# Visitor-hall robot: product brief

**Who and why**
- Operators of showrooms, museums and company lobbies want a host that greets visitors, walks beside them, talks, points and hands things over.
- Visitors should read it as a person. We want a full-size humanoid robot on two legs, with two arms and five-fingered hands.

**What it must do**
- Walk at 1.2 m/s on level indoor floors.
- Hold 2 kg in each hand with the arm stretched out.
- Offer 40 driven axes, hands included. Our motion software is built for that number.
- Run for 3 hours on its own supply at an average of 230 W. Use 48 V, to suit our chargers.

**Size and mass**
- Height between 1.5 and 1.9 m, so that a standing adult meets its face.
- Mass 69 kg.
- Walk through a door with 750 mm clear width, arms hanging.

**Safety and service**
- Staff can stop it at its body or from a distance. A stop must not let it topple onto a visitor at once.
- It hangs from our workshop hoist by two M10 eye bolts to DIN 580.
- One person changes the battery on site with hand tools in 10 minutes.
- Halls are dry, at 5 to 35 °C.

**Numbers and cost**
- 700 robots a year.
- Parts and assembly below €45,000 each.

**How we make things**
- We are a robot builder with a machine shop and an assembly line.
- We cut no gears and wind no motors.
- Our toolmaker builds moulds that only open and shut, without slides.

# The design

**What the legs must carry**

I start with weight, because every leg joint depends on it. The target is 69 kg, but my tally of parts keeps coming out near 74 kg, so I size for 74 kg, or 726 N.

Three cases matter. Walking on one leg with the knee bent 30°, the weight passes 88 mm from the knee: 726 × 0.088 = 64 N m. Rising from a deep crouch on both legs, each knee sees 363 N at up to the thigh's 293 mm, or 106 N m for a moment. With the legs 200 mm apart, standing on one while the weight is still in the middle asks 726 × 0.1 = 73 N m of the hip's roll axis.

Forty axes divide into six a leg, seven an arm, six a hand and two for the neck. That leaves none for a waist, so the robot turns with its feet.

I want few kinds of joint. Twenty-two rotary modules share one build: crossed roller bearing, reducer, frameless motor on a hollow shaft, driver board, cover. They come in four diameters: 120 mm for hip pitch and knee, 100 for hip roll and yaw, 83 for the ankles, 70 for the arms. We buy motors, gears and bearings, and turn the housings.

Strain wave gears would be compact in the legs too, but footfalls hit their thin flexible cup, and large ones are dear. The legs get steel two-ring planetary sets instead. In the 120 mm module, 2.4 N m × 44.3 = 106 N m before losses; I rate it at 95 N m, with 265 N m peak. That covers walking continuously and rising briefly. At 400°/s its motor turns at 66.7 × 44.3 = 2,950 rpm, just inside its 3,000, though only above 47 V. The 100 mm module gives 77 N m, and 147 at peak, against the 73 at hip roll.

Torque leaves the large module through three 6 mm dowels on a 48 mm circle: 265 / (3 × 0.024) = 3.7 kN each, 130 MPa in shear.

**Keeping weight out of the shin**

A knee module on the knee axis is the simplest layout. Its bought parts alone weigh 2 kg, though, and at 293 mm below the hip they cost 5.7 times the swing inertia that they cost at 123 mm. I put the module up there and drive the knee through a link between two 50 mm cranks.

The knee travels from −5 to 140°. I set the cranks so that the link has its full 50 mm lever in mid-travel and 15 mm at both ends. Peak torque there would need 17.7 kN, so the driver limits the link to 14 kN, which leaves about 210 N m. The crank's pin is 16 mm thick and one piece with it: 14 kN × 5.1 mm in that section is about 180 MPa. The fatigue strength of its 42CrMo4 at the 0.5 mm root fillet must still be worked out.

For the ankle, one motor per axis would put one of them at the foot. Two 83 mm modules lie crosswise in the shin instead and work the foot through two rods, so both share every move. Pitch gets 2 × 59 = 118 N m peak. Standing on the toe's edge, 158 mm ahead of the ankle, takes 726 × 0.158 = 115 N m. The price is that near the ends of its pitch the foot rolls only about half as far, because the rods must pass the modules. With 2 kg in each hand the toe's edge asks 121 N m: a miss, so the ankle modules need more torque.

At the hip, three axes through one point would suit the software, but a 120 mm drum and a 100 mm module can't share that point. Roll and yaw cross at 905 mm height, and pitch lies 143 mm lower in a yoke that straddles the thigh.

Cradles, yokes, thighs and shins are milled from 7075. Forgings would save chips, but at 700 or 1,400 of each a year I'd rather not pay for dies.

**Arms that hold 2 kg**

From shoulder to palm is 260 + 265 + 95 = 620 mm. The load asks 2 × 9.81 × 0.62 = 12 N m, and I estimate 13 N m for the arm itself. A size 20 strain wave set carries 28 N m, and here its low weight counts. All five rotary joints of an arm use it, with a spring brake each (0.35 × 100 = 35 N m), so the arm doesn't drop when power goes. Ten near-identical modules a robot make 7,000 a year, which helps the cost.

The shoulder pitch bearing also carries the arm's overhang, about 31 N m with the arm out sideways. Doubled for jerks that is 62 N m, and one slim bearing is good for 59, so this module gets two side by side.

Geared servos would make the wrist thick. Two small screw actuators tilt the hand about a cross: 2 × 120 N × 15 mm = 3.6 N m on the weaker axis, against about 2.4 for load and hand. Each finger has one screw actuator and a crossed link that curls its tip. Segments are moulded in PA6-GF30.

**Frame, skin and wires**

The torso is a box of laser-cut 6061 plates. Two 8 mm uprights stand either side of the battery, which slides in from the back. A computer hangs outside each upright. Shoulder axes 504 mm apart keep the elbows inside the door.

Covers are PC-ABS, mostly 1.6 to 2.5 mm thick. Thermoforming has cheaper tools, but every screw seat would then be handwork. Since the moulds have no slides, each shell opens one way: screws sit in pits or bosses along that way, or in flutes that run out with it, and cross holes are drilled in a jig.

Arm cables run through the hollow shafts where a joint twists, and in loops where it bends. The leg's trunk hangs in one free loop behind the hip, since no bore there would pass it. Two 60 mm fans draw air past the computers: 100 W into 30 m³/h, half their free flow, warms it by about 10 K.

For a stop, cutting power at once would fold the legs. A button on the back or a radio receiver first warns the motion computer, which crouches the robot. Two seconds later two switches in series cut all drives.

Assembly begins at the pelvis bulkhead: hips, torso frame, complete legs, then the deck with both shoulders, head, arms, harnesses and shells. The battery comes last, behind a hatch.

**Against the brief**

- Height: met, 1,690 mm within 1,500 to 1,900.
- Mass: missed, about 74 kg against 69. Steel gears and 22 modules are the reason. Shedding 5 kg has no cheap cure, and the changes below add more: can you accept a heavier robot?
- Door: met, about 625 of 750 mm across the elbows.
- 2 kg a hand: to be tested. The shoulder needs 25 N m of its 28, but with the hand tilted 45° the wrist's lever shrinks from 15 to about 10 mm, which leaves no reserve: it needs a longer lever or stronger actuators. The fingers' grip must be worked out too.
- 1.2 m/s: to be tested. Whether the knee's 400°/s and the ankles' torque allow it must be worked out first.
- 40 axes: met.
- 3 hours: 48 V × 14.4 Ah / 230 W = 3.0 h, with no reserve for an ageing pack; to be tested. Packs usually serve until 80% of their capacity is left, so this one needs 230 × 3 / (48 × 0.8) = 18 Ah. Full, its 13 cells give 54.6 V: do your chargers suit that?
- Stop: both ways are provided; the crouch is to be tested.
- Hoist: met, two M10 sockets 230 mm apart in the shoulder deck, each carrying 37 of the 230 kg that DIN 580 allows. The head stands between them, so a spreader bar must keep the slings off it.
- Battery change: four hatch screws and four pack screws; to be timed.
- 35 °C hall: to be tested, once the leg modules' heat under their covers is worked out.
- Cost: not costed; parts and assembly must be priced against the €45,000. Shared modules, planetary leg gears, laser-cut plates and frames without dies serve it.

Some weak spots remain. The legs have no brakes, so an unpowered robot needs a seat or the hoist. Once a stop cuts the drives it could fall on someone, so the leg modules need spring brakes that hold the crouch; their torque, their room behind the hip pitch module, their share of the 230 W and what their weight asks of the ankles must be worked out. Knee and ankle pitch have metal stops, but the hip has none and needs them, and a torso that leans too far rests on the thigh's cover. I estimate that the knee's cable loop bends to a 16 mm radius where 18 is usual, so it needs a life test, re-laid at 18 first: a broken wire there could let the robot fall. Some mould shut-offs lean only 1 to 1.5°, and their flash will be trimmed by hand until they lean 3.5° like the others. Some axes can bring limbs together, and only the controller keeps them apart. A visitor's hand could be crushed there, so metal stops must leave it room, or drivers limit the force where a stop costs reach.

The model that follows has none of these changes yet. Brakes, hand protection, ankles, wrists, the crank's pin, the hip's stops, the knee's cable and the battery hold up its release, and so does your answer on its mass.

design.py (build123d, millimetres) builds the pieces and their assembly, and ends with product, the parts list, where each made piece names the folder of its shop programs. Its other words: bodies: what moves as one, the first standing still; joins: how the copies of a body hold; joints: a tree, each at 0 in the pose drawn; flexible: thin and springy; stops: copies that meet at the end of a range; loops: pins that close a linkage; couples: gears, screws, belts and cables; order: each copy with the way it comes from, and how far; show: about six seconds of the product at work; yearly: how many are made in a year; spec: the ratings, loads, sizes and flows of such a product; drives: what moves each axis; tools: tool points with their payload; balances: it walks, flies, swims or balances; harnesses: wires and cables with their ends, holds and runs, cut to length; tolerances: datums, sizes and fits that matter, by piece. Part 1 of 7:

FILE: design.py
"""Full-size service humanoid with 40 driven axes. It faces -y; its left is +x. Limb pieces are drawn for the left side, in the frame of their link."""

import math
from collections import defaultdict
from contextlib import contextmanager
from functools import cache
from typing import NamedTuple

from build123d import *


X, Y, Z = Vector(1, 0, 0), Vector(0, 1, 0), Vector(0, 0, 1)
HERE = Location()


def at(origin, z=Z, y=None):
    """A frame at origin with its z, and if it matters its y, along these directions."""
    return Location(Plane(origin, z_dir=z) if y is None else Plane(origin, x_dir=Vector(y).cross(Vector(z)), z_dir=z))


def polar(radius, angle, *more):
    return (radius * math.cos(math.radians(angle)), radius * math.sin(math.radians(angle)), *more)


def circle_of(pcd, count, z, start=0):
    return [polar(pcd / 2, start + 360 * k / count, z) for k in range(count)]


def both_sides(*corners):
    """The corners of a right half, followed by their mirror images."""
    return [*corners, *[(-c[0], *c[1:]) for c in reversed(corners)]]


class Screws(NamedTuple):
    """A set of like screws: heads bear at the seats and look along way; the thread begins grip below them."""

    kind: str
    d: float
    length: float
    grip: float
    way: Vector
    seats: list


# Standard screws: pitch and clearance hole; head diameter, head height and key. Machine screws are of class 10.9 or 12.9, with a locking patch
CAP, BUTTON, SUNK, TAPPING = "ISO4762", "ISO7380", "ISO10642", "TAPPING"
PITCH = {2: 0.4, 3: 0.5, 4: 0.7, 5: 0.8, 6: 1, 8: 1.25, 10: 1.5}
CLEARANCE = {2: 2.4, 3: 3.4, 4: 4.5, 4.2: 4.5, 5: 5.5, 6: 6.6, 8: 9}
HEADS = {
    CAP: {2: (3.8, 2, 1.5), 3: (5.5, 3, 2.5), 4: (7, 4, 3), 5: (8.5, 5, 4), 6: (10, 6, 5), 8: (13, 8, 6)},
    BUTTON: {3: (5.7, 1.65, 2), 4: (7.6, 2.2, 2.5), 5: (9.5, 2.75, 3), 6: (10.5, 3.3, 4), 8: (14, 4.4, 5)},
    SUNK: {3: (6.72, 1.86, 2), 5: (11.2, 3.1, 3), 6: (13.44, 3.72, 4)},
    TAPPING: {4.2: (8, 3.5, 3)},
}
LEAD_IN = 0.5  # chamfer on seats and spigots
SLIP = 0.03  # off a spigot that locates
BOND = 0.05  # play in a bonded seat
TIGHT = 0.01  # on the journal of a bearing, and off its seat
PRESS = 0.02  # off a hole that a pin or a needle cup is pressed into
END_PLAY = 0.1  # at each side of an eye on its pin
DOWEL, DOWEL_LENGTH, DOWEL_PLAY = 4, 12, 0.2  # play in a hole that a dowel only passes
DOWEL_SEAT = DOWEL - PRESS
KNURL = (0.08, 1.3)  # on the end of a hinge pin: mean oversize, length

# Mouldings
WALL, THIN_WALL = 2.5, 2
DRAFT, SHUT_OFF = 1.5, 3.5  # on walls, and where core and cavity close on each other
WELL_PLAY, WELL_WALL, WELL_FLOOR = 1.3, 1.6, 2  # the pit that a cover's screw sits in
BOSS_D, BOSS_PILOT, BOSS_DRAFT = 8.4, 3.5, 0.55

# Joint modules: the output face lies on z = 0 and looks along +z
PROUD, SEAL_WIDTH, BEARING_DEPTH, FLANGE_DEPTH, PILOT_DEPTH = 2, 2, 6, 8, 1
RING_FLANGE, RING_SPIGOT, END_WALL, POST_HEIGHT, POST_D, COVER_HEIGHT, COVER_TOP = 4, 1.5, 5, 3, 5, 12.5, 1.5
CLAMP_STACK, SHIM, NIP = 1.8, 0.2, 0.03  # clamp ring and shim; each shim is peeled from 0.4 to suit its module's measured stack, so that the bearing's outer ring is nipped
HUB_GAP, SEAT_GRIP = 0.2, 0.0005  # flange and hub stay apart, so that they grip the inner ring; the outer one's seat is tight by this share, and stays so when 40 K warmer
CASE_DOWEL, CASE_DOWEL_ANGLES, DOWEL_SLOT = 3, (200, 340), 0.5  # they carry the ring gear's torque, in slots; its spigots centre it
PLANETS, PLANET_PIN, MESH = 4, 10, 0.2
ROTOR_BEARING, RACEWAY, WAVE_WASHER = (15, 21, 4), 0.5, (18, 20.6, 0.8, 1)  # 6702; bore, outside, fitted and drawn height of the spring behind the rear one
SHAFT_BORE, SHAFT_SHOULDER, SHAFT_FLATS = 12, 17, 14
TUBE_D, TUBE_WALL, CABLE_BORE, GROMMET_BORE = 11, 0.5, 12, 5
BUSH_D, BUSH_FLANGE, BUSH_DEPTH, BUSH_PLAY = 14, 17, 1.9, 0.05  # the rear bearing of the centre tube, beside its encoder disc
CABLE_NECK = 14  # in a twist joint it holds the grommet off, so that the wires turn over a greater length
ENCODER_D, ENCODER_THICK, ENCODER_TRACK, ENCODER_GAP = 29, 1.5, 11.25, 1.3  # nonius discs: radius of the sensor, and distance from the board
ENCODER_SCREW = (2, 3)
BOARD, BOARD_BORE = 1.6, 12.5
PHASE_PIN, PHASE_PITCH = 1.4, 5.5
SENSOR_PIN, SENSOR_PITCH, SENSOR_ANGLE = 0.8, 2.5, 300  # the thermistor in the winding of a leg's motor
GAP_PAD = 26  # width of the pad that leads a bridge's heat into the end wall
SOCKET_PEG, FEED_WAY = 3, (19, 20.5)  # Micro-Fit 3.0 right-angle header; half width and depth of the opening for an XT60 between two JST GH
BRAKE_D, BRAKE_LENGTH, BRAKE_DISC, BRAKE_FLATS, BRAKE_PIN, BRAKE_PINS = 38, 9, 2, 16, 0.8, ((16, -1.5), (16, 1.5))


class Teeth(NamedTuple):
    """A two-ring (Wolfrom) planetary set: sun and fixed ring mesh with the planets' large step, the output ring with their small one."""

    module: float
    sun: int
    large: int
    small: int

    @property
    def fixed(self):
        return self.sun + 2 * self.large

    @property
    def output(self):
        return self.sun + self.large + self.small

    @property
    def carrier_ratio(self):
        return 1 / (1 - self.fixed * self.small / (self.large * self.output))

    @property
    def ratio(self):
        return (1 + self.fixed / self.sun) * self.carrier_ratio


class Module:
    """The sizes of one joint module. Screw circles are (circle, count, thread, length); dowels are (size, count, length, depth); motor is (outside, stack, length, air gap diameter, bore, rim);
    plug is (columns, rows); corner is the radius of the output bearing's edges; cooled: the radii between which the gap pad lies; rings: output bearings side by side.
    Without teeth it has a strain wave gear and a brake; fed: it has a supply of its own."""

    def __init__(self, name, od, nose, neck, bearing, corner, land, seal, flange, gear, motor, case, mount, output, dowels, board, torque, plug=(0, 0), cooled=None, teeth=None, fed=False, rings=1):
        self.name, self.od, self.nose, self.neck, self.bearing, self.flange, self.output = name, od, nose, neck, bearing, flange, output
        self.gear_d, self.board_d, self.torque, self.teeth, self.brake, self.fed = gear[0], board, torque, teeth, not teeth, fed
        self.corner, self.seal, self.cooled, self.rings, (self.columns, self.rows) = corner, seal, cooled, rings, plug
        self.ratio, self.shaft_nose = (teeth.ratio, 11) if teeth else (-100, 6)
        self.lip, self.hub = bearing[1] - land, bearing[0] + land - 0.5  # the shoulders of the output bearing
        self.stator_d, stack, length, self.gap_d, self.rotor_bore, self.rim = motor
        self.gear0 = BEARING_DEPTH + rings * bearing[2]
        self.gear1 = self.gear0 + gear[1]
        self.teeth0, self.teeth1 = self.gear0 + 4, self.gear1 - 3
        self.step = (self.teeth0 + self.teeth1) / 2
        self.coil0 = self.gear1 + RING_SPIGOT + 1
        self.stack0 = self.coil0 + (length - stack) / 2
        self.stack1, self.coil1 = self.stack0 + stack, self.coil0 + length
        self.wall0 = self.coil1 + 1 + BRAKE_LENGTH * self.brake
        self.wall1, self.shoulder = self.wall0 + END_WALL, self.wall0 - WAVE_WASHER[2]
        self.cover0, self.board0, self.length = self.wall1 - PILOT_DEPTH, self.wall1 + POST_HEIGHT, self.wall1 + COVER_HEIGHT + fed
        between = 180 / case[1]  # sockets lie between the case screws
        self.sockets = () if fed else (90 - between, 90 + between)
        self.peg_radius = ENCODER_D / 2 + 8 if self.rows > 1 else round(math.sqrt((board / 2) ** 2 - (1.5 * self.columns + 2) ** 2) - 4.9, 1)
        seat = self.wall1 + COVER_HEIGHT - case[2] - 0.5
        self.case = Screws(CAP, case[2], case[3], seat - self.gear1 + RING_FLANGE, -Z, circle_of(*case[:2], -seat, 90 + between * fed))
        self.case_dowels = [polar((self.od + max(self.stator_d, self.gear_d)) / 4, a) for a in CASE_DOWEL_ANGLES]  # in the middle of the wall
        seat = PROUD + mount[2]
        self.mount = Screws(CAP, mount[2], mount[3], neck - seat, Z, circle_of(*mount[:2], -seat, 90 - 180 / mount[1] * (not fed)))
        self.dowel, count, self.dowel_length, self.dowel_depth = dowels
        self.dowels = circle_of(output[0], count, 0, 90)
        self.posts = Screws(CAP, 2, 6, BOARD, -Z, [polar(board / 2 - 3.2, a, -self.board0 - BOARD) for a in ((60, 120) if fed else (90,)) + (210, 330)])
        coil = (self.stator_d / 2 - self.rim + self.gap_d / 2 + 1.3) / 2
        self.phases = [polar(coil, 270 + k * math.degrees(PHASE_PITCH / coil)) for k in (-1, 0, 1)]
        self.sensor = [polar(coil, SENSOR_ANGLE + k * math.degrees(SENSOR_PITCH / coil)) for k in (0, 1) if cooled]

    def output_screws(self, extra=0):
        """Through the limb and the flange into the reducer's output."""
        circle, count, d, length = self.output
        stack = d - 1 + extra
        return Screws(BUTTON, d, length + extra, stack + FLANGE_DEPTH + HUB_GAP, Z, circle_of(circle, count, stack, 90 - 180 / count))


LEG = Module("Leg", od=120, nose=96, neck=10, bearing=(60, 90, 13), corner=0.6, land=7, seal=84, flange=68, gear=(95, 20), motor=(100, 15, 27, 75, 62, 2.5), case=(110, 6, 5, 55),
             mount=(106, 6, 5, 12), output=(48, 6, 6, 25), dowels=(6, 3, 24, 16), board=98, torque=(95, 265), cooled=(20, 40), teeth=Teeth(0.8, 25, 43, 35), fed=True)
HIP = Module("Hip", od=100, nose=87, neck=10, bearing=(50, 80, 13), corner=0.6, land=7, seal=74, flange=57, gear=(85, 20), motor=(85, 13, 24, 63, 51, 2.2), case=(92, 6, 3, 55),
             mount=(94, 12, 3, 10), output=(38, 6, 6, 25), dowels=(4, 3, 20, 14), board=82, torque=(77, 147), plug=(7, 1), cooled=(16, 33), teeth=Teeth(0.8, 25, 35, 31))
ANKLE = Module("Ankle", od=83, nose=71, neck=11, bearing=(50, 66, 8), corner=0.5, land=5, seal=62, flange=55, gear=(68, 18), motor=(70, 10, 20, 51, 40, 2), case=(75.2, 4, 3, 50),
               mount=(77, 8, 3, 12), output=(36, 6, 4, 16), dowels=(4, 3, 16, 11), board=66, torque=(21, 59), plug=(7, 1), cooled=(15, 27), teeth=Teeth(0.6, 34, 30, 25))
ARM_SIZES = dict(od=70, nose=54, neck=8, bearing=(40, 51, 5), corner=0.2, land=4, seal=51, flange=44, gear=(55, 15), motor=(50, 14, 22, 35, 26, 1.6), case=(62, 4, 3, 60),
                 mount=(62, 4, 3, 10), output=(30, 4, 4, 16), dowels=(4, 1, 16, 11), board=53, torque=(28, 57), plug=(3, 2))
ARM, SHOULDER = Module("Arm", **ARM_SIZES), Module("Shoulder", **ARM_SIZES, rings=2)  # the whole arm hangs on the shoulder's matched pair
COVER_DOWELS = [polar(31, a) for a in (225, 315)]  # they carry the torque of an arm module that is held by its back
WALL_BORE, WALL_BORES = 7, [polar(30, a) for a in (20, 70, 110, 160, 250, 290)]  # they lighten an arm module's thick wall
DRUM_CAP, DRUM_RELIEF = 3, 1.6  # closes a knee or hip roll module over its plugs
DRUM_SCREWS = {m: Screws(SUNK, 3, 10, DRUM_CAP, -Z, [polar(radius, a, -m.length - DRUM_CAP) for a in angles])
               for m, radius, angles in ((LEG, 55, (49, 131, 229, 311)), (HIP, 45.5, (10, 170, 240, 300)))}
REAR_SCREWS = Screws(CAP, 3, 10, 4.5, -Z, [polar(31, 90 * k + a, -ARM.length - 4.5) for k in range(4) for a in (17, 73)])  # an arm module held by its back
BRAKE_SCREWS = Screws(CAP, 2, 8, END_WALL, -Z, circle_of(34, 2, -ARM.wall1, 90))

# Legs: axes
HIP_X, ROLL_Z, PITCH_Z, PITCH_Y = 100, 905, 762, -12
THIGH, SHIN, ANKLE_Z = 293, 405, 70
HIP_POSE = 5
ANKLE_POSE = math.degrees(math.acos((PITCH_Z - THIGH * math.cos(math.radians(HIP_POSE)) - ANKLE_Z) / SHIN))  # the soles lie on the floor
KNEE_POSE = HIP_POSE + ANKLE_POSE

# Hip cradle, about the point where the roll and yaw axes cross
ROLL_FACE, YAW_FACE = 84, -49
CRADLE_HALF, CRADLE_FRONT, CRADLE_BOTTOM, CRADLE_TOP, CRADLE_WALL, CHEEK = 55, -66, YAW_FACE + PROUD, -33, 11, 10
ROLL_MODULE, ROLL_OUTPUT, YAW_MODULE = at((0, ROLL_FACE, 0), -Y, -X), at((0, ROLL_FACE, 0), -Y, Z), at((0, 0, YAW_FACE), -Z, Y)
HANGER_Y, HANGER_HALF, PELVIS_Z, PELVIS_THICK = (-65, -53), 31, 968, 10
PIN_BEARING, PIN_FLANGE, PIN_BORE, PIN_LENGTH = (20, 32, 7), (40, 3), 15, 20  # 6804
PIN_SCREWS = Screws(BUTTON, 3, 8, PIN_FLANGE[1], Z, circle_of(31, 3, PIN_FLANGE[1], 90))
ROLL_PIN = at((0, CRADLE_FRONT - CHEEK + PIN_FLANGE[1], 0), -Y, Z)
CHEEK_SCREWS = Screws(BUTTON, 6, 16, 4, -Y, [(x, CRADLE_FRONT - 4, -40) for x in (-32, 32)])
BULKHEAD_Y = (ROLL_FACE + PROUD, 98)
BULKHEAD_SCREWS = Screws(CAP, 6, 20, PELVIS_THICK, Z, [(x, 92, PELVIS_Z + PELVIS_THICK) for x in (-123, -62, -25, 25, 62, 123)])
HANGER_SCREWS = Screws(CAP, 6, 20, PELVIS_THICK, Z, [(x, -59, PELVIS_Z + PELVIS_THICK - ROLL_Z) for x in (-23, 23)])
CHEEK_DOWELS, HANGER_DOWEL, BULKHEAD_DOWELS = both_sides((20, CRADLE_FRONT, -40)), (0, -59, PELVIS_Z - ROLL_Z), both_sides((108, 92, PELVIS_Z))  # they line up the two bearings of a roll axis
PELVIS_DOWELS = BULKHEAD_DOWELS + both_sides((HIP_X, HANGER_DOWEL[1], PELVIS_Z))

# Hip yoke and thigh, about the hip pitch axis
YOKE_IN, YOKE_OUT, YOKE_UNDER, YOKE_TOP, YOKE_R = 58, 67, 84, ROLL_Z + YAW_FACE - PITCH_Z + PILOT_DEPTH, 40
SPACER_D, SPACER_SPIGOT = 75, (30, 3)  # the spacer centres the pitch module in the outer cheek
PLATE_IN, PLATE_OUT, FRAME_IN, FRAME_HALF, DRUM_DROP = 44, 52, 16, 52, 123
PITCH_MODULE = at((PLATE_OUT + PROUD, 0, 0), X, -Z)
KNEE_MODULE = at((FRAME_IN - PROUD, 0, -DRUM_DROP), -X, (0, *polar(1, 30)))  # its plugs lie behind the drum
PITCH_PIN = at((PIN_FLANGE[1] - YOKE_OUT, 0, 0), -X, Z)
THIGH_POSTS, THIGH_POST_D, CABLE_WAY = ((-43, -61.5), (32, -61.5)), 14, (46, -61.5)
POST_SCREWS_OUT = Screws(CAP, 6, 40, 29, X, [(FRAME_IN + 29, *p) for p in THIGH_POSTS])
POST_SCREWS_IN = Screws(BUTTON, 6, 16, 5.5, -X, [(-PLATE_IN - 5.5, *p) for p in THIGH_POSTS])
POST_SPIGOT = (10, 2)  # at both ends of each post: they line the plate's bearings up with the frame's
KNEE_POST, KNEE_POST_D, KNEE_POST_SPIGOT = (7.5, -201), 28, (12, 2)  # it takes the plate's half of the knee link's force back to the frame, and stops the link just past the straight knee
KNEE_POST_SCREW_OUT = Screws(CAP, 8, 45, 27, X, [(FRAME_IN + 27, *KNEE_POST)])
KNEE_POST_SCREW_IN = Screws(BUTTON, 8, 25, 5.5, -X, [(-PLATE_IN - 5.5, *KNEE_POST)])
THIGH_HALF, SEAM, THIGH_SEAM = 57, 0.4, 0.8  # the thigh's seam has room for what is left of its gates
THIGH_FRONT = [(-327, 57, 10, 49, 5, 3), (-318, 57, 25, 49, 19, 4), (-293, 57, 37, 48, 31, 4), (-240, 57, 56, 43, 43, 7), (-185, 57, 69, 41, 53, 8), (-130, 57, 72, 41, 57, 8), (-60, 57, 66, 44, 56, 6),
               (0, 57, 65, 47, 56, 4), (25, 57, 60, 48, 54, 3), (45, 57, 47, 49, 42, 3), (58, 57, 30, 50, 25, 3), (64.5, 57, 12, 50, 7, 3)]
THIGH_BACK = [(-327, 57, 9, 48, 4, 3), (-318, 57, 24, 47, 16, 4), (-293, 57, 35, 46, 28, 5), (-240, 57, 42, 44, 33, 6), (-185, 57, 58, 46, 51, 5), (-130, 57, 71, 47, 65, 4), (-60, 57, 74, 45, 65, 6),
              (0, 57, 70, 45, 59, 6), (25, 57, 63, 48, 56, 4), (45, 57, 48, 49, 43, 3), (58, 57, 30, 50, 25, 3), (64.5, 57, 12, 50, 7, 3)]
THIGH_FIXINGS = {"front": ((-42, -39), (-18, -200), (-18, -255)), "back": ((42, -39), (18, -212), (18, -255))}
FLUTE = (7, 40)  # width and length
THIGH_WAY = (-35, -80, 18)  # x, z and width of the slot by which the trunk enters the back shell
FRONT, BACK = Plane.XZ, Plane((0, 0, 0), x_dir=-X, z_dir=Y)  # partings of shells that open to the front and to the back

# Knee: a parallelogram from the drum to a lug on the shin
# Within 5 degrees of either end of its travel the lever is short, and the driver holds the link's force to the 14 kN that the module's bearing takes
KNEE_CRANK, KNEE_LUG_ANGLE, CRANK_END, LINK_WIDTH, LINK_HALF, LINK_END = 50, 112.5, 16, 10, 7, 14
LINK_BORE, LINK_EYE, LINK_PIN = 16.03, 18, 15.975  # a wrapped bush 16 x 18 as fitted, on 16 f7
LINK_PIN_SEAT, PIN_ROOT = 15.93, 0.5
STUD_WASHER = (6.6, 22, 2)  # ISO 7094 M6; it keeps the link on its pin, which is one piece with the crank
STUD_SCREW = Screws(BUTTON, 6, 10, STUD_WASHER[2], Z, [(0, 0, STUD_WASHER[2])])
KNEE_LUG = polar(KNEE_CRANK, KNEE_LUG_ANGLE)
CRANK_PIN_END = at((-LINK_WIDTH / 2 - END_PLAY, *KNEE_LUG), -X)
KNEE_BEARING, KNEE_BALL = (20, 35, 12), (29, 16)  # GE 20 C, in the plane of each thigh cheek; diameter and width of its ball
KNEE_X, KNEE_BOSS, AXLE_COLLAR, AXLE_PILOT, SHIN_HALF, KNEE_R = PLATE_OUT - KNEE_BALL[1] / 2, 47, 48, 2, 24, 32
KNEE_RANGE, THIGH_REAR = (-5, 140), ((24, -THIGH - 25), (22.5, -186))  # the ends of the thigh frame's straight rear edge
KNEE_STOP = (-231, -202)  # from z to z of the thigh: a nose of the shin frame lands on that edge, so that the unpowered robot doesn't sit on its covers
AXLE_SCREWS = Screws(CAP, 5, 16, 8, Z, circle_of(35, 6, SHIN_HALF - AXLE_PILOT + 8))

# Shin, about the knee axis; foot, about the ankle
MOTOR_Y, MOTOR_Z, MOTOR_R, SHIN_WINDOW = (-9, 3), (-105, -193), 45, (-296, -243)
ANKLE_FACE = 29  # the cranks pass over the heads of the modules' screws
ANKLE_MODULES = [at((side * ANKLE_FACE, y, z), X * side, Y) for side, y, z in zip((-1, 1), MOTOR_Y, MOTOR_Z)]
# The controller keeps both cranks from 50 degrees below level to 47 above, where the rods pass the modules: near the ends of its pitch the foot rolls half as far
ROD_X, FOOT_ROD_X, ROD_D, ROD_LEVER, CRANK_THICK = 45, 37, 8, (-55, -10), 8
BALL_D, BALL_WIDTH, EYE_D, EYE_WIDTH, EYE_SHANK, ROD_START, ROD_TILT = 17, 16, 24, 7, 32, 17, 28  # rod end M8 for high misalignment
ROD_SCREW, CRANK_SCREW = (Screws(BUTTON, 8, length, BALL_WIDTH, Z, [(0, 0, BALL_WIDTH / 2)]) for length in (30, 25))
FORK_HALF, CROSS_D, CROSS_HALF = 14, 32, 16  # ankle cross
NEEDLE = (12, 16, 10)  # HK1210
NEEDLE_SEAT, CROSS_JOURNAL = NEEDLE[1] - PRESS, NEEDLE[0] - 0.01  # 12 h6
LEG_PIN_SEAT = CROSS_JOURNAL - PRESS
SOLE, FOOT_PLATE, BLOCK_HALF, FOOT_SHAFT, FOOT_SHAFT_PRESS = 10, 6, 10, 15, 0.06
FOOT_TOP = SOLE + FOOT_PLATE - ANKLE_Z
FOOT = both_sides((50, -158, 38), (59, -85, 150), (43, 10, 200), (44, 92, 34))
ANKLE_RANGE, ANKLE_OVERRUN = (-30, 50), 5
STOP_PIN, STOP_REACH = (8, 45), 23  # two pins across the shin's fork: past each end of the pitch, heel block or toe block lands on one before a rod meets a module
TOE_BLOCK_SCREWS, HEEL_BLOCK_SCREWS = (Screws(SUNK, 6, 20, FOOT_PLATE, -Z, [(0, y, SOLE - ANKLE_Z) for y in ys]) for ys in ((-48, -26), (24, 42)))
FOOT_COVER = [(-153, 16, 6, 8, 2, 9), (-146, 33, 11, 18, 4, 12), (-125, 48, 17, 26, 6, 16), (-88, 53, 24, 26, 7, 16), (-55, 50, 26, 25, 8, 14), (0, 41, 18, 25, 7, 10), (55, 39, 15, 24, 6, 10),
              (78, 30, 11, 17, 4, 9), (87, 14, 6, 7, 2, 8)]
TOE_RIB, TOE_RIBS = (6, 1.2), (-27, -9, 9, 27)
FOOT_COVER_SCREWS = Screws(BUTTON, 3, 8, WELL_FLOOR, Z, [(x, y, FOOT_TOP + WELL_FLOOR) for x, y in both_sides((36, -72), (25, 30))])
SHIN_PARTING = -15
CALF = [(-356, 28, 38.5, 22, 33, 4), (-305, 31, 44, 22, 35, 7), (-268, 37, 54, 27, 43, 8), (-240, 47, 62, 38, 52, 6), (-222, 50, 66, 42, 58, 5), (-193, 50, 67.5, 44, 62, 3), (-150, 50, 66, 44, 61, 3),
        (-105, 50, 60, 44, 55, 3), (-58, 50, 56, 42, 48, 5), (-36, 50, 50, 42, 42, 5)]
SHIN_COVER = [(-356, 28, 13, 9, 6, 4), (-305, 31, 17, 10, 7, 5), (-268, 31.5, 24, 11, 12, 6), (-235, 27.6, 34, 12, 23, 5), (-193, 26.8, 42, 14, 32, 4), (-150, 26.8, 48, 16, 39, 4),
              (-105, 27.6, 52, 19, 43, 4), (-82, 33, 53, 20, 42, 6), (-60, 44, 53, 21, 35, 9), (-40, 51, 52, 22, 28, 11), (-20, 51, 50, 22, 27, 11), (2, 41, 47, 20, 28, 11), (24, 30, 43, 18, 30, 9),
              (46, 27.5, 36, 17, 26, 7), (60, 27.2, 27, 17, 19, 6), (68, 26, 14, 16, 9, 5), (70, 25, 7, 15, 4, 4)]  # from the ankle up to the top of the kneecap
KNEE_SLOT, KNEE_NOTCH = (7, -37), [(45, -340), (45, -288), (30, -262, 12), (30, -236, 10), (8, -236, 3), (8, -222, 6)]  # for the link: half width and front end; the thigh's opening for the kneecap
SHIN_WAIST = (-42, 32)  # front and back of the frame between its motors
CALF_SCREWS = Screws(BUTTON, 3, 8, WELL_FLOOR, Y, [(0, 18 + WELL_FLOOR, -310), (0, SHIN_WAIST[1] + WELL_FLOOR, -150)])
SHIN_COVER_SCREWS = Screws(BUTTON, 3, 8, WELL_FLOOR, -Y, [(0, y - WELL_FLOOR, z) for y, z in ((-18, -310), (SHIN_WAIST[0], -155), (-KNEE_R, -42))])

# Arms: axes, and the pose as (shoulder pitch, shoulder roll, upper arm twist, elbow, forearm twist, wrist pitch, fingers)
SHOULDER_X, SHOULDER_Z, UPPER_ARM, FOREARM = 252, 1358, 260, 265
ARM_POSE = {"left ": (25, 2, 0, 11, 0, -12, 22), "right ": (20, 2, -4, 66, 0, 0, 12)}

# Shoulder and elbow share one layout: a knuckle holds a module across x, and a link hangs the next module under it
HINGE_FACE, TWIST_BACK = ARM.length / 2, -68
TWIST_FACE = TWIST_BACK - ARM.length
HINGE_MODULE, TWIST_MODULE = at((HINGE_FACE, 0, 0), X, Z), at((0, 0, TWIST_FACE), -Z, X)
SHOULDER_REACH, ELBOW_REACH, KNUCKLE_FOOT, KNUCKLE_HALF = 78, UPPER_ARM + TWIST_FACE, 7, 22
LINK_OUT, LINK_R, LINK_FOOT = HINGE_FACE + 5.5, 25, 8
ARM_SHELL_SCREWS = Screws(BUTTON, 3, 8, WELL_FLOOR, X, [(LINK_OUT + WELL_FLOOR, y, TWIST_BACK + LINK_FOOT / 2) for y in (-15, 15)])
SHOULDER_FRAME, UPPER_ARM_FRAME = at((0, 0, 0), -X, Z), Rot(0, 0, -90)  # that layout at the shoulder, its output to the front
SIDE = Plane.YZ  # parting of shells that open along x
UPPER_ARM_SKIN = [(-143.5, 39.5, 40, 17, 17, 16), (-118, 40, 43, 19, 20, 16), (-66, 40, 49, 25, 30, 11), (-30, 38, 49, 26, 35, 8), (0, 37, 49, 27, 38, 7)]
FOREARM_SKIN = [(-149, 38, 38, 15.5, 15.5, 17), (-118, 39.5, 42, 17, 18, 17), (-84, 41.5, 47.5, 22, 25, 14), (-66, 41, 49, 25, 30, 11), (-30, 33, 49, 25, 38, 6), (0, 29.5, 49, 25, 43, 3)]
FOREARM_LIP, UPPER_ARM_LIPS = [(60, -68), (27, -54.3), (35, -1), (60, -1)], (-42, -62)  # the forearm's shoulder and cheek from the side; the ends of the upper arm's window
FOREARM_TONGUE = (22, -55, -34)  # half width, foot and top
FOREARM_MODULE = TWIST_MODULE * Rot(0, 0, -90)  # both its sockets lie at the back, away from the crook of the elbow
SHOULDER_DISC, ELBOW_DISC, DISC_HEIGHT = 80, 64, 50
CAP_R, CAP_HALF = 41, 37
CAP_SCREWS = Screws(BUTTON, 3, 8, WELL_FLOOR, Z, [(x, -31, KNUCKLE_HALF + WELL_FLOOR) for x in (-44, -58)])
ELBOW_COLLAR = [(66, 28, 41.5, 18, 23, 9), (88, 36, 41.5, 18, 22, 12), (115.5, 39.5, 41.5, 18, 22, 13)]
ELBOW_R, ELBOW_HALF, ELBOW_WALL = 38.2, 34, 1.8  # the dark cover wraps the module, is drawn in at the crook, and ends in an arch over the collar
ELBOW_SIDE = [(0, 33.4, 42.4), (-40, 36, 41.4)]  # depth, inner edge and top of the cut in each side, where the cheeks of the forearm swing
ELBOW_COVER = [(6, 39.2, 35.5, 33, 30, 3), (34, 39.4, 35.5, 32, 29, 4), (50, 40.5, 34, 29, 26, 6), (62, 44.5, 32.6, 27, 22, 8), (74, 45, 35.5, 25, 21, 10), (90, 44.6, 40, 23.5, 20, 12),
               (114, 44.4, 42, 23.5, 19.5, 13)]
ELBOW_ARCH, ELBOW_WAY = [(49, 71), (40.5, 77), (33, 112, 38)], (12, 24, 49)  # its top from the front; inner end, bottom and top of the cable's notch at the back
ELBOW_SCREWS = Screws(BUTTON, 3, 8, WELL_FLOOR, -Y, both_sides((31.5, -KNUCKLE_HALF - WELL_FLOOR, 56)))  # into the knuckle, and into a standoff at the inner side
COLLAR_SCREWS = Screws(BUTTON, 3, 8, WELL_FLOOR, X, [(HINGE_FACE - PROUD + WELL_FLOOR, y, 92) for y in (-8, 8)])
COLLAR_TIES = Screws(TAPPING, 4.2, 13, WELL_FLOOR, -X, [(-WELL_FLOOR, y, 90) for y in (-25, 25)])

# Wrist, about its centre
WRIST_TOP = FOREARM + TWIST_FACE
WRIST_SKIN = [(42, 30.5, 31, 17, 18, 10), (78, 33, 35, 17, 18, 12), (115, 38, 38, 15.5, 15.5, 17)]
CUFF = [(14, 32.5, 31, 20, 20, 9), (30, 32, 32, 19, 20, 9), (WRIST_SKIN[0][0] + 1, 31.2, 31.7, 17.5, 18.5, 10)]
POST_HALF, POST_NECK, POST_EYE, POST_Y = 6, 5.5, 7.5, (-10, 2)  # post, cross and pins carry the forearm twist's peak torque
WRIST_PIN, YOKE_PIN = 8, 6
GIMBAL, GIMBAL_WINDOW = (10, 21, 6), 15.5  # half sizes of the wrist cross
WRIST_YOKE = (16, 27.5, -20, 6)
PUSHER_TOP, PUSHER_FOOT, PUSHER_D, PUSHER_CASE, PUSHER_ROD = (12, 14, 100), (22, 15, 0), 16, (-12, -72), 5
SMALL_BALL = (10, 12, 3.05)
PUSHER_SCREW = Screws(BUTTON, 3, 16, SMALL_BALL[1], Z, [(0, 0, SMALL_BALL[1] / 2)])
WRIST_COVER_SCREWS = Screws(BUTTON, 3, 8, WELL_FLOOR, -Y, [(x, -27 - WELL_FLOOR, WRIST_TOP - 11) for x in (-9, 9)])
WRIST_BOARD, WRIST_BOARD_Z, SPACER = (38, 46), 62, 3
WRIST_BOARD_SCREWS = Screws(CAP, 2, 10, BOARD + SPACER, -Y, [(0, POST_Y[0] - SPACER - BOARD, WRIST_BOARD_Z + z) for z in (-7, 8)])

# Hand, about the wrist's centre; fingers about their knuckles. The palm looks along -x.
PALM_X, PALM_SPLIT, PALM_HALF = -14, 9, 44
KNUCKLE_X, KNUCKLE_Z, FINGER_PITCH, FINGER_HALF, FINGER_PIN = -5, -115, 21, 8.5, 2
FINGER_Y = [FINGER_PITCH * (k - 1.5) for k in range(4)]
FINGER_RANGE, THUMB_RANGE = 85, 58  # at the knuckle; the next joint bends about as far again
DRIVE_PIN, LINK_ROOT, LINK_TIP, LINK_THICK, THUMB_LINK_THICK = (5.9, 5.4), (-4.6, 4.6), (4.6, 4.6), 7.4, 11.4  # finger linkage
FINGER_PLANE = Plane.YZ.offset(-5)
PHALANX = {"long": 54, "medium": 48, "short": 39, "thumb": 36}  # from the knuckle to the next joint
TIP = {"long": 51, "short": 43, "thumb": 36}
FINGERS = {"index": ("medium", "long"), "middle": ("long", "long"), "ring": ("medium", "long"), "little": ("short", "short")}  # segment and tip
THUMB_ROOT, THUMB_HALF = 8.2, 10.5
PHALANX_SKIN = {size: [(-length - 5, 8.5, 15, 6, 12, 2), (-length / 2, 9.2, 17, 5, 11.5, 3.5), (-6, 8.5, 15.5, 6.5, 13, 2), (8.5, 8.5, 15, 7, 13.5, 1.5)] for size, length in PHALANX.items()}
PHALANX_SKIN["thumb"] = [(-41, THUMB_HALF, 16, 7, 12, 2.5), (-22, 11.2, 18.5, 6, 12, 4), (-6, THUMB_ROOT, 16, 5.5, 12.5, 2), (8.5, THUMB_ROOT, 15, 6.2, 13, 1.5)]
FINGERTIP_SKIN = {size: [(-length, 4.5, 5, 2, 2, 3), (4 - length, 7, 9.5, 3, 4, 4), (15 - length, 8.2, 13.5, 4, 8, 4), (-14, 8.3, 15.5, 4.5, 11, 3), (-6.5, 6, 15.5, 4, 13, 2), (8, 6, 14.5, 4.5, 13, 1.5)]
                  for size, length in TIP.items()}
FINGERTIP_SKIN["thumb"] = [(-36, 5.5, 5.5, 2.5, 2, 3), (-32, 8.5, 10.5, 4, 4, 5), (-23, 10.5, 15, 5, 8, 5), (-14, 10.5, 16.5, 5.5, 11, 4), (-6.5, 8, 15.5, 5, 13, 2), (8, 8, 14.5, 5.5, 13, 1.5)]
FINGER_PAD, FINGER_PLATE = (16, 19, 2), 1  # a plate closes each segment under its pad
THUMB_PLATE = both_sides((10.8, -FINGER_PAD[1] / 2, 2), (10.8, -1, 20), (8.4, FINGER_PAD[1] / 2, 2))  # it follows the rims of the wider thumb
TIP_PAD, TIP_RIB, TIP_RIBS = both_sides((3.5, 0.5, 2), (7, 5, 6), (8, 15, 20), (8, 24, 2)), 1, (22, 12)  # from the end of a tip; ribs carry the pad
KNUCKLE_PIN_PLAY, KNUCKLE_PIN_LEAD, KEEPER = 0.2, 0.4, (3.2, 9, 0.8)  # a washer, ISO 7093 M3, keeps both pins in at each edge of the palm
KEEPER_SCREWS = [Screws(BUTTON, 3, 4, KEEPER[2], Y * side, [(KNUCKLE_X - 0.7, side * (PALM_HALF + KEEPER[2]), KNUCKLE_Z + 3.9)]) for side in (-1, 1)]
MICRO_CASE, MICRO_X, MICRO_Z, MICRO_ROD = 12, 7, (18, 64), 3  # finger actuators
MICRO_SCREWS = Screws(CAP, 2, 6, 3, -X, [(MICRO_X - MICRO_CASE / 2 - 3, 0, z) for z in (42, 58)])
THUMB_SCREWS = Screws(CAP, 2, 8, 5, -X, [(MICRO_X - MICRO_CASE / 2 - 5, 0, z) for z in (23, 34)])
MICRO_PIN, MICRO_PINS = 0.7, [(y, 59) for y in (-3, -1, 1, 3)]
HAND_SCREWS = Screws(BUTTON, 4, 12, 5.5, Z, [(-2.5, y, WRIST_YOKE[2] + 5.5) for y in (-11, 11)])
HAND_SKIN = [(-104, 43.5, 9, 34, 3, 7), (-85, 44, 12, 32, 4, 8), (-55, 43.5, 13, 31, 5, 8), (-36, 36, 13, 24, 5, 8), (-21, 25, 12, 15, 5, 7)]
HAND_COVER_SCREWS = Screws(BUTTON, 3, 8, WELL_FLOOR, X, [(PALM_SPLIT + WELL_FLOOR, y, -88) for y in (-FINGER_PITCH, FINGER_PITCH)])
HAND_BOARD_SCREWS = Screws(CAP, 2, 6, BOARD, X, [(PALM_SPLIT + BOARD, y, -69) for y in (-FINGER_PITCH, FINGER_PITCH)])
HAND_BOARD = both_sides((38, -74, 2), (38, -50, 2), (32, -42, 2))
THUMB_AXIS, THUMB_SERVO, THUMB_SHAFT, THUMB_SPREAD, THUMB_POSE = (-25, -27), (22, 18, -76, -44), 4, 35, (30, 25)
THUMB_SERVO_SCREWS = Screws(CAP, 2, 10, 6, X, [(PALM_X + 6, -FINGER_PITCH, z) for z in (-50, -62)])
THUMB_BORE, THUMB_HUB, THUMB_BACK = 11, (-20, 50), 13.5  # the foot of the swing axis, seen from the thumb's knuckle
THUMB_PLANE = Plane.YZ.offset(-3)
THUMB_SKIN = [(13, 13.2, 20, 10, 17, 3), (32, 15.5, 23.5, 8, 15, 6), (54, 14, 22, 9, 16, 5), (64, 11.5, 19.5, 7, 15, 4), (69, 8, 15, 4, 10, 4)]
THUMB_COVER_SCREWS = Screws(CAP, 2, 6, WELL_FLOOR, X, [(THUMB_BACK + WELL_FLOOR, y, 32) for y in (-8.4, 8.4)])
PALM_PLANE = Plane((PALM_X, 0, 0), x_dir=-Y, z_dir=-X)
PALM_SKIN = [(-100, 42, 4.5, 34, 1.5, 6), (-90, 43.5, 7, 31, 2, 8), (-72, 43.5, 8, 30, 2, 8), (-56, 43, 13, 27, 4, 9), (-45, 40, 14, 24, 5, 9)]
THENAR_SKIN = [(-86, 7, 9, 3, 5, 4), (-80, 11.5, 23, 8, 19, 3), (-74, 12.2, 25, 9, 22, 3), (-45.5, 12.2, 25, 9, 22, 3)]  # the ball of the thumb, over its servo
THUMB_HUB_AT = Pos(THUMB_HUB[0], 0, THUMB_HUB[1]) * Rot(0, THUMB_SPREAD, 0)
THUMB_SET_SCREW = Screws(CAP, 2, 5, 0.5, -Y, [(0, -6.5, 4)])

# Torso frame and what it carries
PELVIS_TOP, UPRIGHT_X, UPRIGHT_Y, DECK_Z = PELVIS_Z + PELVIS_THICK, (84, 92), 100, (1395, 1403)
UPRIGHT_MID, TRAY_Z, SHELF_Z, TRAY_THICK, TRAY_BACK, FRONT_PLATE = sum(UPRIGHT_X) / 2, 1082, 1253, 8, 112, 4
PELVIS_WINDOWS, TRAY_WINDOWS = ((100, 122, -38, 74), (42, 76, -45, 8)), {TRAY_Z: (-65, 65, -28, 94), SHELF_Z: (-65, 65, -32, 56)}
UPRIGHT_WINDOWS = ((-24, 76, 1000, 1068), (-50, 50, 1100, 1122), (-86, -62, 1124, 1196), (62, 86, 1100, 1180), (-32, 32, 1148, 1212), (-70, 70, 1275, 1308))
UPRIGHT_SCREWS = Screws(SUNK, 5, 20, PELVIS_THICK, -Z, [(UPRIGHT_MID, y, PELVIS_Z) for y in (-32, 20, 70)])
DECK_SCREWS = Screws(BUTTON, 5, 16, DECK_Z[1] - DECK_Z[0], Z, [(UPRIGHT_MID, y, DECK_Z[1]) for y in (-43, 43)])
TRAY_SCREWS = {z: Screws(BUTTON, 4, 16, 8, X, [(UPRIGHT_X[1], y, z + TRAY_THICK / 2) for y in (-35, 70)]) for z in (TRAY_Z, SHELF_Z)}
FRONT_PLATE_SCREWS = Screws(BUTTON, 4, 12, FRONT_PLATE, -Y, [(UPRIGHT_MID, -UPRIGHT_Y - FRONT_PLATE, z) for z in (1110, 1275)])
SHOULDER_MODULE = at((SHOULDER_X - SHOULDER_REACH, 0, SHOULDER_Z), X, -Z)
RING_X = (SHOULDER_X - SHOULDER_REACH - PROUD - 22, SHOULDER_X - SHOULDER_REACH - PROUD)
RING_SCREWS = Screws(BUTTON, 5, 16, DECK_Z[1] - DECK_Z[0], Z, [(x, y, DECK_Z[1]) for x in (RING_X[0] + 4.5, RING_X[1] - 7) for y in (-34, 34)])
BATTERY = (80, -45, 160)  # half width, front, height
BATTERY_SCREWS = Screws(BUTTON, 4, 12, 3, Y, [(x, TRAY_BACK + 3, z + TRAY_THICK / 2) for x in (-30, 30) for z in (TRAY_Z, SHELF_Z)])
COMPUTER = (45, 110, 110, 1180)  # thick, long, high, height of its middle
COMPUTER_SCREWS = Screws(BUTTON, 4, 12, 8, -Z, [(u, v, -8) for u in (-45, 45) for v in (-45, 45)])
COMPUTER_AT = at((UPRIGHT_X[1], 0, COMPUTER[3]), X, Z)
POWER_BOARD, POWER_BOARD_AT, STANDOFF = (160, 150), Pos(0, 25, SHELF_Z + TRAY_THICK + 6), 6
POWER_BOARD_SCREWS = Screws(BUTTON, 3, 14, BOARD + STANDOFF, Z, both_sides(*[(x, y, BOARD) for x, y in ((18, -67), (75, -67), (75, -5), (75, 70), (14, 40))]))
RESISTOR, RESISTOR_AT = (29, 50, 15), at((UPRIGHT_X[1], 78, 1215), X, Z)  # aluminium-housed, size 50 W
RESISTOR_SCREWS = Screws(BUTTON, 3, 8, 2.5, Z, [(10.7 * side, 19.85 * side, 2.5) for side in (1, -1)])
HOIST_X, HOIST_THREAD, HOIST_D, HOIST_FLANGE, HOIST_TOP = 115, 10, 16, (26, 1.5), 1414  # sockets in the shoulders for two eye bolts, DIN 580 M10
PANEL_AT, PANEL_LENGTH, PANEL_HOLE, PANEL_Z = Pos(0, 128, PELVIS_TOP) * Rot(0, 0, 180), 110, 16, 30  # an angle with the three controls that are reached from behind
PANEL_SCREWS = Screws(BUTTON, 4, 10, 4, Z, both_sides((43, 42, 4)))
PANEL_UNITS = {"Power button": (36, 19, 2), "Stop button": (0, 30, 22), "Charging socket": (-36, 20, 6)}  # place, diameter and height of the head
PANEL_BODY, PANEL_NUT, PANEL_WINDOW = 26, (19, 3), (52, 990, 1026)
CAMERA = (90, 25, 25)
CAMERA_SCREWS = Screws(BUTTON, 3, 8, 4, -Z, [(x, 0, -4) for x in (-22.5, 22.5)])
CHEST_CAMERA_AT, PELVIS_CAMERA_AT = at((0, -UPRIGHT_Y - FRONT_PLATE, 1103), -Y, Z), at((0, -82, PELVIS_TOP + 38), -Y, Z)
ANGLE, ANGLE_HOLE = (60, 50, 4), 38  # length, leg, wall; height of the holes in its upright leg
ANGLE_SCREWS = Screws(BUTTON, 4, 10, ANGLE[2], Z, [(x, 36, ANGLE[2]) for x in (-20, 20)])
PELVIS_ANGLE_AT = Pos(0, PELVIS_CAMERA_AT.position.Y, PELVIS_TOP)
SENSOR_BOX = (44, 36, 18)
BOX_SCREWS = Screws(BUTTON, 3, 8, 2.5, Z, [(x, 0, 2.5) for x in (-27, 27)])
IMU_AT, RECEIVER_AT = Pos(0, 0, PELVIS_TOP), Pos(0, 55, PELVIS_TOP) * Rot(0, 0, 180)
SPEAKER, SPEAKER_AT = (100, 30, 34), at((0, -84, TRAY_Z), -Z, Y)
SPEAKER_SCREWS = Screws(BUTTON, 3, 14, TRAY_THICK, -Z, [(x, 0, -TRAY_THICK) for x in (-40, 40)])

# Torso skin
CHEST = [(1041, 116, 110, 64, 58, 14), (1062, 130, 123, 68, 70, 15), (1082, 138, 133, 72, 78, 16), (1110, 143, 135, 72, 80, 16), (1200, 153, 137, 74, 80, 16), (1268, 164, 135, 78, 76, 16),
         (1325, 178, 122, 106, 66, 16), (1370, 181, 100, 124, 56, 18), (1400, 180, 74, 126, 47, 16), (1414, 177, 52, 126, 40, 10)]
BACK_SKIN = [(1041, 116, 130, 92, 100, 10), (1062, 130, 135, 96, 104, 12), (1082, 138, 138, 100, 106, 14), (1110, 143, 139, 102, 106, 14), (1200, 153, 139, 104, 102, 16), (1268, 164, 137, 106, 92, 16),
             (1325, 178, 124, 112, 72, 16), (1370, 181, 100, 124, 56, 18), (1400, 180, 74, 126, 47, 16), (1414, 177, 52, 126, 40, 10)]
SHOULDER_HOLE, COLLAR_OVAL, INLAY_GAP = 93, (76, 64), 0.15
BEZEL, BEZEL_X = (108, 88.4, 1.5), 180
CHEST_SLOT, CHEST_INSERT = (1103, 95, 14), (1053, 122, 14)  # height, length, width
LIGHT_STRIP = [(70, 1178, 2), (76, 1184, 2), (79, 1272, 30), (112, 1330, 1), (100, 1326, 4), (70, 1276, 30)]
LIGHT_BAR, LIGHT_BAR_AT = (10, 100, 6), at((74, -UPRIGHT_Y - FRONT_PLATE, 1236), -Y, Z)  # the lamp behind each strip
BREASTPLATE, GROOVE = [(104, 1082, 28), (130, 1215, 200), (158, 1338, 60), (184, 1384)], (1.2, 0.6)  # the seam round the chest's front; width and depth of such seams
CHEST_SCREWS = Screws(TAPPING, 4.2, 13, FRONT_PLATE, Y, [(x, -UPRIGHT_Y, z) for x in (-52, 52) for z in (1135, 1235)])
BACK_SCREWS = Screws(BUTTON, 3, 8, WELL_FLOOR, Y, [(x, UPRIGHT_Y + WELL_FLOOR, z) for x in (-UPRIGHT_MID, UPRIGHT_MID) for z in (1060, 1284)])
HATCH = (85, 1075, 1268)  # half width, bottom and top of the battery hatch
HATCH_SCREWS = Screws(BUTTON, 3, 8, WELL_FLOOR, Y, [(x, TRAY_BACK + WELL_FLOOR, z + TRAY_THICK / 2) for x in (-62, 62) for z in (TRAY_Z, SHELF_Z)])
FAN, FAN_X, FAN_Z, FAN_PLATE = (60, 10, 57), 46, 1304, 3  # side, depth and throat; air enters beside both computers and leaves through two fans

FAN_AT, REAR_CAMERA_AT = (at((x, UPRIGHT_Y + FAN_PLATE, FAN_Z), Y, Z) for x in (FAN_X, 0))
FAN_SCREWS = Screws(BUTTON, 3, 14, FAN[1], Z, both_sides((25, -25, FAN[1]), (25, 25, FAN[1])))
FAN_PLATE_SCREWS = Screws(BUTTON, 4, 12, FAN_PLATE, Y, [(UPRIGHT_MID, UPRIGHT_Y + FAN_PLATE, z) for z in (1269, 1299)])
VENT, VENT_PITCH, INLET_X, INLET_Z = 5, 8, (110, 135), ((1125, 1172), (1183, 1230))
REAR_CAMERA, REAR_LENS = (26, 26, 14), (14, 31)  # a fisheye camera sees what the skull hides from the lidar
REAR_CAMERA_SCREWS = Screws(BUTTON, 3, 8, FAN_PLATE, -Z, both_sides((9, 0, -FAN_PLATE)))
BAND_Y = 20
BAND_FRONT = [(960, 140, 108, 116, 92, 9), (984, 139, 108, 113, 90, 10), (1012, 129, 102, 78, 72, 12), (1039, 116, 95, 64, 58, 12)]
BAND_BACK = [(960, 140, 120, 116, 98, 12), (984, 139, 120, 113, 96, 12), (1012, 129, 116, 102, 90, 12), (1039, 116, 110, 92, 84, 10)]
POD, POD_WINDOW, POD_Y = both_sides((50, 992, 9), (60, 1037, 5)), (42, 1007, 1025), -113
POD_SEAM, BAND_SEAM = [(56, 985, 10), (86, 1045)], 104  # round the pod, and at both front corners
BAND_SCREWS = {way: Screws(BUTTON, 3, 8, WELL_FLOOR, Y * way, [(x, y + way * WELL_FLOOR, PELVIS_Z + PELVIS_THICK / 2) for x in (-half, half)]) for way, half, y in ((-1, 45, -66), (1, 98, 104))}

# Neck and head, with heights from the floor
NECK_Z, NOD_Z, SERVO_D, SERVO_HALF, HORN_D = 1452, 1500, 44, 19, 30
DECK_WAY = 37  # the cable holes before and behind the yaw servo
YAW_SERVO_SCREWS = Screws(BUTTON, 3, 14, DECK_Z[1] - DECK_Z[0], -Z, circle_of(34, 4, DECK_Z[0], 45))
NECK_SCREWS = Screws(BUTTON, 3, 14, 9, Z, circle_of(22, 4, NECK_Z + 9, 45))
NOD_SCREWS = Screws(BUTTON, 3, 10, 6, X, [(SERVO_HALF + 7, y, NOD_Z + z) for y, z, _ in circle_of(16, 3, 0, 90)])
COLLAR_ROWS = [(DECK_Z[1], 76, 64), (1417, 74, 62), (1424, 46, 42), (1451, 35, 35)]  # height, half width, half depth
COLLAR_FIXING = Screws(BUTTON, 3, 8, WELL_FLOOR, Z, [(x, 0, DECK_Z[1] + WELL_FLOOR) for x in (-60, 60)])
HEAD_PLATE_Z, HEAD_PLATE, CROWN_PLATE_Z = NOD_Z + 24, 6, 1605
HEAD_PLATE_SCREWS = Screws(BUTTON, 3, 10, HEAD_PLATE, Z, [(x, y, HEAD_PLATE_Z + HEAD_PLATE) for x in (-10, 10) for y in (-12, 12)])
HEAD_PILLARS, PILLAR_LENGTH = both_sides((38, -20), (38, 25)), CROWN_PLATE_Z - HEAD_PLATE_Z - HEAD_PLATE
PILLAR_SCREWS = Screws(BUTTON, 4, 10, 4, Z, [(*p, CROWN_PLATE_Z + 4) for p in HEAD_PILLARS])
HEAD_ANGLE_AT, MICROPHONE_AT = Pos(0, -80, HEAD_PLATE_Z + HEAD_PLATE), Pos(0, 56, HEAD_PLATE_Z + HEAD_PLATE)
LIDAR_RISE = 16  # its dome looks over the skull's rim
LIDAR_AT, DISPLAY_AT = Pos(0, -8, CROWN_PLATE_Z + 4 + LIDAR_RISE), Pos(0, -78, CROWN_PLATE_Z + 4)
LIDAR_SCREWS = Screws(BUTTON, 3, 25, 4 + LIDAR_RISE, -Z, [(x, y, -4 - LIDAR_RISE) for x in (-24, 24) for y in (-18, 18)])
HEAD_Y = 24
FACE = [(1512, 66, 116, 26, 62, 20), (1535, 77, 127, 31, 66, 22), (1570, 84, 139, 38, 72, 28), (1604, 81, 148, 40, 84, 40), (1630, 73, 141, 35, 82, 42), (1655, 63, 121, 29, 70, 40),
        (1675, 50, 92, 23, 54, 32), (1686, 36, 60, 17, 34, 22), (1690, 18, 30, 8, 17, 12)]
SKULL = [(1512, 66, 52, 28, 22, 22), (1535, 77, 64, 33, 28, 26), (1570, 84, 73, 36, 32, 30), (1604, 81, 74, 36, 32, 30), (1630, 73, 68, 33, 30, 28), (1655, 63, 56, 28, 24, 24),
         (1675, 50, 38, 22, 16, 18), (1686, 36, 22, 17, 10, 12), (1690, 18, 9, 8, 4, 6)]
VISOR_PLANE = Plane((0, -122, 1592), x_dir=X, z_dir=(0, *polar(1, 100)))  # the visor leaves its mould, and goes on, square to this
VISOR_SIDE = [(-140, 1594), (-80, 1596, 16), (-60, 1624, 40), (0, 1653, 150), (100, 1668)]  # its lower edge from the side: level across the brow, then up between the white rims
JAW = [(-46, 1508), (-8, 1533, 25), (52, 1533, 12), (68, 1519, 8), (110, 1516)]  # the shells' lower edge under the ears
GUARD, GUARD_X = 3.5, 45  # how far a side guard stands off the head, and the floor of its mould
GUARD_SIDE = [(-54, 1514, 6), (-9, 1536, 6), (-9, 1597, 31), (46, 1597, 30), (68, 1574, 4), (68, 1625, 60), (52, 1659, 10), (0, 1651, 120), (-57, 1623, 25), (-72, 1596, 25)]
CHIN_FRONT = [(1510, 59, 110, 24, 58, 19), (1524, 68, 118, 27, 62, 20), (1540, 74.5, 125, 30, 65, 21)]  # the pan under the head
CHIN_BACK = [(1510, 59, 46, 25, 19, 20), (1524, 68, 54, 29, 23, 23), (1540, 74.5, 61, 32, 27, 25)]
CHIN_WAY = (49.5, 51)  # half sizes of its opening round the neck
CHIN_SCREWS = Screws(BUTTON, 3, 8, WELL_FLOOR, -Z, [(x, y, HEAD_PLATE_Z - WELL_FLOOR) for x, y in ((-24, -55), (24, -55), (0, 59))])
EAR_Z, EAR_D, EAR_HOLE, EAR_X = 1564, 54, 40, 84.5
EAR_LAMP, EAR_SOCKET = (33.6, 2), (6, 4, 4)
CHEEK_SEAM = ((36, 1505), (56, 1610))
FACE_SCREWS = Screws(TAPPING, 4.2, 13, ANGLE[2], Y, [(x, HEAD_ANGLE_AT.position.Y + ANGLE[2], HEAD_ANGLE_AT.position.Z + ANGLE_HOLE) for x in (-14, 14)])
SKULL_SCREWS = Screws(BUTTON, 3, 8, WELL_FLOOR, Y, [(x, 74 + WELL_FLOOR, HEAD_PLATE_Z + HEAD_PLATE / 2) for x in (-16, 16)])

# Sockets on the boards, and what holds the cables
UPRIGHT_SOCKET = 20  # radius at which the upright plugs of a twist driver stand
WRIST_SOCKETS = ((0, 17), (-14.5, 14), (14.5, 14), (0, -18))
HAND_SOCKETS = ((0, -48), (-13, -46), (-22, -46), (13, -46), (22, -46))
PAIRED_SOCKETS = {"hip pitch": (60, -67), "knee": (36, -67), "ankles": (58, -29), "hip roll": (58, -10), "hip yaw": (36, -14), "arm": (58, 11), "computer": (62, 25), "lamp": (36, -3), "fan": (66, 38)}
POWER_SOCKETS = {"battery": (0, -61), **{f"{side} {name}": (sign * x, y) for name, (x, y) in PAIRED_SOCKETS.items() for side, sign in (("left", 1), ("right", -1))},
                 "neck": (0, 24), "head": (-26, 24), "inertial unit": (36, -36), "stop receiver": (-36, -36), "buses": (0, 8), "resistor": (38, 26), "cut-out": (52, 38)}
CONTACT = {"amps": 8.5}  # a Micro-Fit contact on AWG18
TIE_MOUNT, TIE_ROOM, TRUNK_ROOM = (12, 3.5), 3, 5.6  # a bundle's middle lies so far over its mount
ANCHOR_SCREW = Screws(BUTTON, 3, 8, 1.5, Z, [(0, -8, 1.5)])
KNUCKLE_IN = HINGE_FACE - PROUD - 11
ANCHORS = {  # screwed tie mounts, at both sides of the joints that a cable crosses
    "pelvis plate": at((72, 75, PELVIS_TOP), Z, Y), "arch": at((24, 84, 935), -Z, -Y), "bulkhead": at((42, BULKHEAD_Y[1], 942), Y, (-0.3, 0, -1)), "cradle": at((2, ROLL_FACE - CRADLE_WALL, 6), -Y, X),
    "thigh": at((-PLATE_IN, 46, THIGH_WAY[1]), X, Y), "knee": at((-PLATE_IN, 38, -140), X, -Z), "shin": at((-SHIN_HALF, 13, -40), -X, -Z),
    "knuckle": at((KNUCKLE_IN, 8, 44), -X, Y), "shoulder foot": at((-22, 0, SHOULDER_REACH - KNUCKLE_FOOT), -Z, X), "elbow stem": at((KNUCKLE_IN, 0, 66), -X, -Z),
    "link": at((HINGE_FACE - PILOT_DEPTH, 8, -46), -X, Y), "wrist post": at((PUSHER_TOP[0] - SMALL_BALL[1] / 2, -21, 99), X, -Y),
}
DOCK, DOCK_AT = (44, 16, 24), Pos(0, BATTERY[1] - 8, TRAY_Z + TRAY_THICK)
DOCK_PIN, DOCK_PINS = (5, 10), both_sides((9, 10))  # the two poles: the pins are on the dock, and the pack's live sockets lie sunk in its case
PILOT_PIN, PILOT_PINS = (2, 7), [(x, 19) for x in (-9, 0, 9)]  # charge, button and pilot; they mate last, and the pack is off without them
DOCK_SCREWS = Screws(BUTTON, 3, 14, TRAY_THICK, -Z, [(x, 0, -TRAY_THICK) for x in (-17, 17)])
FREE_LENGTHS = {  # of each cable, from plug to tie to plug
    "leg trunk": [80, 95, 165, 325, 90, 460, 90, 110, 36, 150, 95, 72, 90, 55, 100, 90, 240, 115], "hip feed": [90, 95, 125, 310, 100, 62, 75, 125, 100, 70], "shin cable": [115],
    "arm feed": [90], "shoulder cable": [47, 135, 65], "shoulder loop": [80, 150, 50], "upper arm cable": [43, 160, 90], "elbow loop": [90, 220, 44], "forearm cable": [43, 140, 35],
    "outer wrist lead": [50], "inner wrist lead": [50], "wrist loop": [65, 85, 16], "thumb servo lead": [60], "thumb lead": [70], "battery cable": [185], "computer supply": [105], "bus trunk": [180],
    "computer link": [300], "inertial unit cable": [185, 92, 170], "stop receiver cable": [185, 92, 205], "chest camera cable": [165], "pelvis camera cable": [185],
    "speaker cable": [165], "neck feed": [140], "neck cable": [240], "hub supply": [350], "head data cable": [440], "lidar cable": [95], "display cable": [200],
    "resistor cable": [140], "cut-out cable": [115], "fan lead": [105], "rear camera cable": [135, 110], "stop button cable": [65], "power button cable": [90, 170], "charging socket cable": [90, 170], "chest lamp cable": [185], "ear lamp cable": [110],
}
COVERS = {  # braid on those that run in the open; the wires in a twist joint lie loose, without a lay; all others are twisted
    **dict.fromkeys(("hip feed", "shin cable", "shoulder loop", "elbow loop", "wrist loop", "thumb servo lead", "thumb lead"), "braid"), "leg trunk": "grey braid",
    **dict.fromkeys(("shoulder cable", "upper arm cable", "forearm cable")),
}
